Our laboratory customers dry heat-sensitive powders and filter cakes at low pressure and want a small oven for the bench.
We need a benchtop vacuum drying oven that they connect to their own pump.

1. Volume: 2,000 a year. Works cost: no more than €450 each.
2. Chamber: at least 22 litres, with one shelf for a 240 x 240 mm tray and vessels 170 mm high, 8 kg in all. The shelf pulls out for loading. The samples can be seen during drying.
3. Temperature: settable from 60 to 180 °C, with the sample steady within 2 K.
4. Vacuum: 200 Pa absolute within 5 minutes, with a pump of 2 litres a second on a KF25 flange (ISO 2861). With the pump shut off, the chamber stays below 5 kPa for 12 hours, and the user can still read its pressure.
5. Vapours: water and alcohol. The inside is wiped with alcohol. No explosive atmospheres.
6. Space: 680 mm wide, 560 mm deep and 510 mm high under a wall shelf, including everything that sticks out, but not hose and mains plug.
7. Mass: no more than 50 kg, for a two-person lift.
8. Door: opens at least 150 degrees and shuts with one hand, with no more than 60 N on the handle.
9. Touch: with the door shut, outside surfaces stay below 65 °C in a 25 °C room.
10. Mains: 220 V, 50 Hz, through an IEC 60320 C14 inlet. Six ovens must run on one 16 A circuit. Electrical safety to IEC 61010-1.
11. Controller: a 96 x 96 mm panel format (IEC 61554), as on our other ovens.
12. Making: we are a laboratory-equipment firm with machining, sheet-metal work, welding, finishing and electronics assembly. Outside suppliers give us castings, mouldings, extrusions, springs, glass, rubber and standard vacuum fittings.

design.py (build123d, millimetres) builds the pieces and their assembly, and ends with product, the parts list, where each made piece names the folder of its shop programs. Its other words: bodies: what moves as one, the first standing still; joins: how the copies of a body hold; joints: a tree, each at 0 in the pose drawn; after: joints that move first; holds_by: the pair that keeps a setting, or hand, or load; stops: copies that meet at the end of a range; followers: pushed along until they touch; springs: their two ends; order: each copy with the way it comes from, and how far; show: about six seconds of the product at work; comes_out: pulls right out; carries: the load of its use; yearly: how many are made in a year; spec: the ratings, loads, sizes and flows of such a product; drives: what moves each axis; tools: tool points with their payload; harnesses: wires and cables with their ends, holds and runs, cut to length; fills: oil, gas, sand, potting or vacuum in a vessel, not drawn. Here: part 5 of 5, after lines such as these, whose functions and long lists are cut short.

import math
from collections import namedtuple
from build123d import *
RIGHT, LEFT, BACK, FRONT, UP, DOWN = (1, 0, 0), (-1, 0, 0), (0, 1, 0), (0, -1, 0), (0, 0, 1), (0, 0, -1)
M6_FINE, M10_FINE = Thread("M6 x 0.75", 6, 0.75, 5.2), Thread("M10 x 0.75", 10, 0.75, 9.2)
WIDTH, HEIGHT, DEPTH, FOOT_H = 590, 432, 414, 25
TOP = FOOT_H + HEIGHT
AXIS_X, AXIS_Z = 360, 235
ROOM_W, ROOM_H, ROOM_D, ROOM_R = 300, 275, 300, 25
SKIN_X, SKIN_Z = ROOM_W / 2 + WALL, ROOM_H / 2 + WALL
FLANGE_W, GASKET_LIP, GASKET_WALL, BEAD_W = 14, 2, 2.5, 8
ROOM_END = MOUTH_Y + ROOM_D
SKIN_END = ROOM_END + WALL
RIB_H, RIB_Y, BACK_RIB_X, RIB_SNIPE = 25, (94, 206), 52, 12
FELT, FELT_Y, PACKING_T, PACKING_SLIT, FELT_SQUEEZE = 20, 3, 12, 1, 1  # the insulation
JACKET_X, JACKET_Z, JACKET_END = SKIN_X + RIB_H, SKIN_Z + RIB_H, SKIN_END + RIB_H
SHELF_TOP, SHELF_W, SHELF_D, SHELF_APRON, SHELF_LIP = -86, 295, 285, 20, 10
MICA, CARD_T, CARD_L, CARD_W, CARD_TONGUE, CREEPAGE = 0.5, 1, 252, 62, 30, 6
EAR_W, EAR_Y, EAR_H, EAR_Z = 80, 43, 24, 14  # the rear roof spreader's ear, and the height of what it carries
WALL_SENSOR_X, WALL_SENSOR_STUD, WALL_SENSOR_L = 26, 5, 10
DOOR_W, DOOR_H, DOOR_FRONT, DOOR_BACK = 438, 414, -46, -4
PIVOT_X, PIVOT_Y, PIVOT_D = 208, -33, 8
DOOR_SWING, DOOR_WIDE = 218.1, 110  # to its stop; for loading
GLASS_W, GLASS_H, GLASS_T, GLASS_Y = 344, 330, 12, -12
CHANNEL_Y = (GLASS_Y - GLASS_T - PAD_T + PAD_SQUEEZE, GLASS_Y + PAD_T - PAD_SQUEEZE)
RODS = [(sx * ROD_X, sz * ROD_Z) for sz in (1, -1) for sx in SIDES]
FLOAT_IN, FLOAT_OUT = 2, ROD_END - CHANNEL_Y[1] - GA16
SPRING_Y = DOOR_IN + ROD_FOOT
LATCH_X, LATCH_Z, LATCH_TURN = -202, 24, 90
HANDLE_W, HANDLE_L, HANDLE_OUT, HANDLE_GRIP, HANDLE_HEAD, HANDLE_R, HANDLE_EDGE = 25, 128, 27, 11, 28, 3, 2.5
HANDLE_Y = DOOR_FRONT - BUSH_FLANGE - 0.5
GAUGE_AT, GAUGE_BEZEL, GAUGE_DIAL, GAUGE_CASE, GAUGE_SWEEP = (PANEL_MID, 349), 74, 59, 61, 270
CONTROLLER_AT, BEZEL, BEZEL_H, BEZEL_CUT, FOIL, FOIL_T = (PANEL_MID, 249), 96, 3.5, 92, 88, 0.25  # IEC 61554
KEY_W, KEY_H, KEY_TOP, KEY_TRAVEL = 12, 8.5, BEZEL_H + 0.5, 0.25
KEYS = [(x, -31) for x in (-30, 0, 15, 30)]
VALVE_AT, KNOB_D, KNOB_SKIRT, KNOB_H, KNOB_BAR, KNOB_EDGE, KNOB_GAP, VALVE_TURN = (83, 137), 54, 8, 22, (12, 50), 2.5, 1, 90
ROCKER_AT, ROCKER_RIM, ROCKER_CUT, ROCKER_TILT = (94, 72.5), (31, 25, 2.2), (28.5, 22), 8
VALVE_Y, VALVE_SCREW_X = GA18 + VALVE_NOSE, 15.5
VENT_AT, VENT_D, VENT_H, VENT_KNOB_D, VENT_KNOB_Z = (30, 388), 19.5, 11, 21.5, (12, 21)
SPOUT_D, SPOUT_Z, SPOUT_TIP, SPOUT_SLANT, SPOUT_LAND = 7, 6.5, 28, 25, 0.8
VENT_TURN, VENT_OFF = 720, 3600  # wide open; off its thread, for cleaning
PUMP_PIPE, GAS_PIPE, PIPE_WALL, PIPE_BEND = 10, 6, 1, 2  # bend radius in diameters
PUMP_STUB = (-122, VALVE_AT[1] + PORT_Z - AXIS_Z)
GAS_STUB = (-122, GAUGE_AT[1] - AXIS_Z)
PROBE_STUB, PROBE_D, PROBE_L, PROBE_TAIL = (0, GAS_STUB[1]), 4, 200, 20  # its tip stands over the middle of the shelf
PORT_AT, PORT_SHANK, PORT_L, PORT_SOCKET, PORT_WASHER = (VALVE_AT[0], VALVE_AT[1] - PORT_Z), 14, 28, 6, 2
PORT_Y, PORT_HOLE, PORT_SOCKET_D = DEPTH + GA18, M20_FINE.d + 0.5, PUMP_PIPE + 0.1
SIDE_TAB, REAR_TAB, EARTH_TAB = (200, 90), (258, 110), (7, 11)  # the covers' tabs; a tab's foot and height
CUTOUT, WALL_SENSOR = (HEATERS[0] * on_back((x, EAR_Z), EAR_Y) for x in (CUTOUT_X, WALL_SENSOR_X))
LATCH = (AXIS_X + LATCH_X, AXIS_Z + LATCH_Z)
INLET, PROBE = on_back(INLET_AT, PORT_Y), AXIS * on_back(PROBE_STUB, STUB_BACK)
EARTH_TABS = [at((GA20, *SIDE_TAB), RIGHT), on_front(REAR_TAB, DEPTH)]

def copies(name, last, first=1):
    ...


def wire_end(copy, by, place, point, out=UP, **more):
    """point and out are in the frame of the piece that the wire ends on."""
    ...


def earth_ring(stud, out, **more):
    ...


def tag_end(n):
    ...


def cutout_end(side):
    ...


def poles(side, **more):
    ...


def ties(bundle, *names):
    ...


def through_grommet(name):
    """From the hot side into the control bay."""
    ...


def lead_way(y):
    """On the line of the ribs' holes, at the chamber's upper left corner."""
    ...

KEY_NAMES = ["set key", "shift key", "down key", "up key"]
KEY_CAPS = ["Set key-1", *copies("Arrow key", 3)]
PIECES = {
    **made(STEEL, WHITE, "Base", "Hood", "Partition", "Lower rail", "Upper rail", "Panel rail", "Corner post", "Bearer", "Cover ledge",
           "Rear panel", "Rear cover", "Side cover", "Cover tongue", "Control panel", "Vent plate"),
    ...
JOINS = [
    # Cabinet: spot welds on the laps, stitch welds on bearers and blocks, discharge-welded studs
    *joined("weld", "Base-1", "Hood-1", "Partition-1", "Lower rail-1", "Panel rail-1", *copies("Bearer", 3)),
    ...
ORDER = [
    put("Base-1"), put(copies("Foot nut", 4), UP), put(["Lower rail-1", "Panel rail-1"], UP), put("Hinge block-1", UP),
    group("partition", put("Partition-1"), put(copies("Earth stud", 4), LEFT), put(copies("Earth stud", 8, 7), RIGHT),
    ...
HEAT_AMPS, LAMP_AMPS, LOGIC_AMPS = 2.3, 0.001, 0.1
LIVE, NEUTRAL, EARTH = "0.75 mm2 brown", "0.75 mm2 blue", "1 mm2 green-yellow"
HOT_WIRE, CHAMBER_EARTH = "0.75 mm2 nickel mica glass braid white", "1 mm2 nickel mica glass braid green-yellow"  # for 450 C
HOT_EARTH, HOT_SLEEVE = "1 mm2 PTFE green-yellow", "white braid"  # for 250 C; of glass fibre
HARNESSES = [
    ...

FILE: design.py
    *[{"name": name, "after": "@rear panel",  # the loose end is pushed on later, while its cover is held off
       "ends": {"cabinet": earth_ring(stud, DOWN), "cover": wire_end(f"Earth tab-{n}", "spade 6.3", EARTH_TABS[n - 1], (0, 0, EARTH_TAB[1]))},
       "runs": [["cabinet", long, "cover"]], "wires": [["PE", "cabinet.1", "cover.1", wire]]}
      for n, name, stud, long, wire in ((1, "Side cover bond", "to side", 230, EARTH), (2, "Rear cover bond", "to cover", 200, HOT_EARTH))],
    {"name": "Heat", "after": "@rear panel", "ends": {"power": {"board": "Power board-1", "ref": "J2", "out": BACK}, "block": poles(-1)},
     "runs": [["power", 85, "block"]],
     "wires": [["PULSED", "power.1", "block.1", LIVE, HEAT_AMPS], ["N1", "block.2", "power.2", NEUTRAL, HEAT_AMPS]]},
    {"name": "Heater leads", "after": "Cut-out screw-2",
     "ends": {"cutout": cutout_end(-1), "rear belt": tag_end(8), "front belt": tag_end(16), "last": tag_end(9), "block": poles(1, after="@chamber")},
     "holds": {**{name: {"at": lead_way(y), "along": BACK} for name, y in (("front", RIB_Y[0] - 12), ("rear", RIB_Y[1] + 12), ("mat", JACKET_END))},
               "heat": {**ties(5.5, "heat")["heat"], "after": "@chamber"}},
     "runs": [["front belt", 40, "front"], ["last", 46, "front"], {"via": ["front", 137, "rear"], "cover": HOT_SLEEVE},
              ["rear", 44, "rear belt"], ["rear", 105, "mat"], ["cutout", 140, "mat"],
              {"via": ["mat", 190, *through_grommet("heaters"), "heat"], "cover": HOT_SLEEVE}, ["heat", 42, "block"]],
     "wires": [["PULSED", "block.1", "cutout.1", HOT_WIRE, HEAT_AMPS], ["H4", "rear belt.1", "front belt.1", HOT_WIRE, HEAT_AMPS],
               ["N1", "last.1", "block.2", HOT_WIRE, HEAT_AMPS]]},

    {"name": "Cut-out link", "after": "Cut-out screw-2", "ends": {"a": cutout_end(1), "b": tag_end(1)},
     "runs": [["a", 175, (AXIS_X - CARD_L / 2, SKIN_END + 5, AXIS_Z + SKIN_Z + EAR_Z), "b"]], "wires": [["H_LIVE", "a.1", "b.1", HOT_WIRE, HEAT_AMPS]]},
    *[{"name": f"Heater link {n}", "after": "Cut-out screw-2", "ends": {"a": tag_end(2 * n), "b": tag_end(2 * n + 1)},
       "runs": [["a", 52, "b"]], "wires": [[f"H{n}", "a.1", "b.1", HOT_WIRE, HEAT_AMPS]]} for n in (1, 2, 3, 5, 6, 7)],
    {"name": "Chamber bond", "after": "Cut-out screw-2",
     "ends": {"chamber": earth_ring("chamber", UP, by="ring M4 bare"), "cabinet": earth_ring("to chamber", UP, after="@chamber")},
     "runs": [["chamber", 230, lead_way(JACKET_END - 4), lead_way(JACKET_END + FELT + 4), "cabinet"]],
     "wires": [["PE", "cabinet.1", "chamber.1", CHAMBER_EARTH]]},
    {"name": "Probe cable", "after": "@rear panel",
     "ends": {"sensor": wire_end("Probe-1", "lead", PROBE, (0, 0, PROBE_TAIL)),
              "wall": wire_end("Wall sensor-1", "lead", WALL_SENSOR, (0, 0, WALL_SENSOR_L)),
              "controller": {"board": "Controller board-1", "ref": "J2", "fitted_in_place": True}},
     "holds": ties(7, "probe", "span", "roof", "drop", "low"),
     "runs": [["sensor", 375, *through_grommet("probe"), "probe", 81, "span", 81, "roof", 85, "drop", 71, "low", 140, "controller"],
              ["wall", 420, *through_grommet("wall sensor"), "probe"]],
     "cables": [{"kind": "3x0.25 screened PTFE cable", "d": 4.2, "from": "sensor", "to": "controller",
                 "cores": [["RTD_FORCE", "1", "1", "red", 0.004], ["RTD_SENSE", "2", "2", "red", 0], ["RTD_RETURN", "3", "3", "white", 0.004],
                           ["GND", "4", "4", "screen", 0]]},
                {"kind": "2x0.25 twisted glass braid cable", "d": 3, "from": "wall", "to": "controller",
                 "cores": [["WALL", "1", "5", "red", 0.001], ["GND", "2", "6", "white", 0.001]]}]},
    {"name": "Controller link", "after": "@rear panel",
     "ends": {"power": {"board": "Power board-1", "ref": "J3"}, "controller": {"board": "Controller board-1", "ref": "J1"}},
     "holds": ties(3.6, "signal", "link"),
     "runs": [{"via": ["power", 65, "signal", 71, "link", 110, "controller"], "cover": "sleeve"}],
     "wires": [["+5V", "power.1", "controller.1", "AWG24 red", LOGIC_AMPS], ["HEAT", "power.2", "controller.2", "AWG24 yellow", 0.012],
               ["GND", "power.3", "controller.3", "AWG24 black", LOGIC_AMPS]]},
]

AIR_MPA, SEALED_AREA = 0.1, math.prod(side + 2 * (FLANGE_W + GASKET_WALL) for side in (ROOM_W, ROOM_H))
VACUUM_WALLS = [*copies("Chamber half", 2), "Chamber back-1", "Mouth flange-1", "Gasket-1", "Sealing glass-1", *copies("Stub", 3),
                "Suction pipe-1", "Gas pipe-1", "Vent pipe-1", "Pump pipe-1", "Pump port-1", "Valve body-1", "Inlet block-1",
                "Outlet block-1", "Vent body-1"]
DOOR_OPEN = {"latch": LATCH_TURN, "door": DOOR_WIDE}

product = {
    "name": "Benchtop vacuum drying oven, 25 litres",
    "yearly": 2000,
    "pieces": PIECES,
    "bodies": {
        "cabinet": ["Base-1"],
        "door": ["Door pan-1", "Door liner-1", "Outer pane-1", "Coated pane-1", "Latch plate-1", "Wave washer-1", "Notice label-1", "Warning label-1",
                 *copies("Door boss", 3), *copies("Door bush", 3), "Pane seal-1", *copies("Pane spacer", 2), *copies("Latch stop", 2),
                 *[copy for name in ("Rod stud", "Glass rod", "Glass spring", "Stop washer", "Liner screw")
                   for copy in copies(name, 4)]],
        "glass": ["Sealing glass-1", *copies("Glass pad", 2), *copies("Glass support", 2)],
        "handle": ["Handle-1", "Spindle-1", "Handle pin-1", "Latch cam-1", "Cam washer-1", "Cam nut-1"],
        "shelf": ["Shelf-1"],
        "valve": ["Valve stem-1", "Valve ball-1", "Stem O-ring-1", "Stop pin-1", "Valve knob-1"],
        "needle": ["Vent needle-1", "Vent knob-1"],
        "pointer": ["Gauge pointer-1"],
        "rocker": ["Rocker-1"],
        **{name: [cap, f"Tact button-{n}"] for n, (name, cap) in enumerate(zip(KEY_NAMES, KEY_CAPS), 1)},
    },
    "joins": JOINS,
    "joints": [
        {"name": "door", "type": "hinge", "on": "cabinet", "moves": "door", "at": [AXIS_X + PIVOT_X, PIVOT_Y, AXIS_Z], "axis": UP,
         "range": [0, DOOR_SWING], "after": {"latch": LATCH_TURN}},
        {"name": "latch", "type": "hinge", "on": "door", "moves": "handle", "at": [LATCH[0], DOOR_FRONT, LATCH[1]], "axis": FRONT,
         "range": [0, LATCH_TURN], "holds_by": ["Wave washer-1", "Latch cam-1"]},
        {"name": "glass float", "type": "slide", "on": "door", "moves": "glass", "at": [AXIS_X, GLASS_Y, AXIS_Z], "axis": BACK,
         "range": [-FLOAT_IN, FLOAT_OUT]},
        {"name": "shelf", "type": "slide", "on": "cabinet", "moves": "shelf", "at": [AXIS_X, ROOM_D / 2, AXIS_Z + SHELF_TOP], "axis": FRONT,
         "range": [0, SHELF_D], "comes_out": True, "after": DOOR_OPEN},
        {"name": "vacuum valve", "type": "hinge", "on": "cabinet", "moves": "valve", "at": [VALVE_AT[0], VALVE_Y, VALVE_AT[1]], "axis": FRONT,
         "range": [0, VALVE_TURN], "holds_by": ["Stem O-ring-1", "Valve body-1"]},  # the seats' grip on the ball does more
        {"name": "vent", "type": "screw", "on": "cabinet", "moves": "needle", "at": [0, *VENT_AT], "axis": LEFT, "pitch": M6_FINE.pitch,
         "range": [0, VENT_OFF], "comes_out": True, "holds_by": ["Vent O-ring-1", "Vent knob-1"]},
        {"name": "pointer", "type": "hinge", "on": "cabinet", "moves": "pointer", "at": [GAUGE_AT[0], -2, GAUGE_AT[1]], "axis": FRONT,
         "range": [0, GAUGE_SWEEP], "holds_by": "load"},
        {"name": "mains switch", "type": "hinge", "on": "cabinet", "moves": "rocker", "at": [ROCKER_AT[0], -ROCKER_RIM[2] / 2, ROCKER_AT[1]],
         "axis": DOWN, "range": [0, 2 * ROCKER_TILT], "holds_by": ["Mains switch-1", "Rocker-1"]},
        *[{"name": name, "type": "slide", "on": "cabinet", "moves": name, "at": [CONTROLLER_AT[0] + x, -BEZEL_H, CONTROLLER_AT[1] + y],
           "axis": BACK, "range": [0, KEY_TRAVEL]} for name, (x, y) in zip(KEY_NAMES, KEYS)],
    ],
    "stops": [
        {"joint": "door", "at": DOOR_SWING, "between": ["Door pan-1", "Hood-1"]},
        {"joint": "latch", "at": 0, "between": ["Latch cam-1", "Latch stop-1"]},
        {"joint": "latch", "at": LATCH_TURN, "between": ["Latch cam-1", "Latch stop-2"]},
        {"joint": "glass float", "at": -FLOAT_IN, "between": ["Glass support-1", "Glass rod-1"]},
        {"joint": "glass float", "at": FLOAT_OUT, "between": ["Glass support-1", "Stop washer-1"]},
        {"joint": "shelf", "at": 0, "between": ["Shelf-1", "Chamber back-1"]},
        *[{"joint": "vacuum valve", "at": end, "between": ["Stop pin-1", "Valve body-1"]} for end in (0, VALVE_TURN)],
        {"joint": "vent", "at": 0, "between": ["Vent needle-1", "Vent body-1"]},
    ],
    "followers": [{"joint": "glass float", "between": ["Sealing glass-1", "Gasket-1"], "toward": 1}],
    "springs": [{"copy": f"Glass spring-{n}", "from": ["door", [AXIS_X + x, SPRING_Y, AXIS_Z + z]],
                 "to": ["glass", [AXIS_X + x, CHANNEL_Y[1], AXIS_Z + z]]} for n, (x, z) in enumerate(RODS, 1)],
    "drives": [],  # everything is worked by hand, and the pump stands apart
    "tools": [{"on": "Shelf-1", "at": [AXIS_X, ROOM_END - SHELF_D / 2, AXIS_Z + SHELF_TOP], "payload_kg": 10}],
    "carries": [{"on": ["Shelf-1"], "newtons": 100}],
    "fills": [{"in": "Chamber half-1", "of": "vacuum", "litres": round((ROOM_W * ROOM_H - (4 - math.pi) * ROOM_R ** 2) * ROOM_D / 1e6, 1)}],
    "order": ORDER,
    "harnesses": HARNESSES,
    "show": [
        {"move": {"latch": LATCH_TURN}, "seconds": 0.5},
        {"move": {"door": DOOR_WIDE}, "seconds": 1.1},
        {"move": {"shelf": 170}, "seconds": 0.6},
        {"move": {"shelf": 0}, "seconds": 0.6},
        {"move": {"door": 0}, "seconds": 1.1},
        {"move": {"latch": 0}, "seconds": 0.5},
        {"move": {"pointer": GAUGE_SWEEP}, "seconds": 0.8},
        {"move": {"vacuum valve": VALVE_TURN}, "seconds": 0.5},
        {"move": {"mains switch": 2 * ROCKER_TILT}, "seconds": 0.2},
        {"move": {"set key": KEY_TRAVEL}, "seconds": 0.1},
        {"move": {"set key": 0}, "seconds": 0.1},
        {"light": True, "seconds": 0.4},
        {"move": {"vent": VENT_TURN, "pointer": 0}, "seconds": 0.8},
    ],
    "spec": {
        "size": [round(WIDTH + VENT_KNOB_Z[1]), round(PORT_Y + PORT_L + HANDLE_OUT - HANDLE_Y), TOP],  # over vent, handle and pump port
        "grams": 39000,
        "volts": 220, "watts": 500, "range_c": [50, 200], "bake_c": 200, "mbar": 1.33,
        "mates": [["Pump port-1", "KF25 flange", [PORT_AT[0], PORT_Y + PORT_L, PORT_AT[1]], BACK]],
        "vacuum": VACUUM_WALLS,
        "wetted": [*VACUUM_WALLS, "Shelf-1", *copies("Shelf runner", 2), *copies("Shelf stop", 2), "Probe-1", "Valve ball-1", "Valve stem-1",
                   *copies("Valve seat", 2), *copies("Seat O-ring", 2), *copies("Body O-ring", 2), "Stem O-ring-1", "Elbow seal-1", "Vent needle-1"],
        "meets": ["water vapour", "alcohol vapour"],
        "loads": [{"on": "Sealing glass-1", "newtons": round(AIR_MPA * SEALED_AREA, -2), "way": BACK},
                  {"in": "Chamber half-1", "bar": 1},  # it is the atmosphere, and presses from outside
                  {"joint": "latch", "newtons": 60}],
        "hot": {copy: 330 for copy in copies("Heater ribbon", 8)},  # estimated, at full power on a wall of 245 C
        "flows": [  # bar is the drop from the atmosphere to the vacuum: nothing is under overpressure
            {"of": "air", "bar": 1, "in": [AXIS_X + PUMP_STUB[0], SKIN_END, AXIS_Z + PUMP_STUB[1]], "out": [PORT_AT[0], PORT_Y + PORT_L - 4, PORT_AT[1]],
             "open": {"vacuum valve": 0}, "shut": {"vacuum valve": VALVE_TURN}, "bore": PUMP_PIPE - 2 * PIPE_WALL},
            {"of": "air", "bar": 1, "in": [-SPOUT_Z, VENT_AT[0], VENT_AT[1] - 15], "out": [AXIS_X + GAS_STUB[0], SKIN_END, AXIS_Z + GAS_STUB[1]],
             "open": {"vent": VENT_TURN}, "shut": {"vent": 0}},
        ],
    },
}
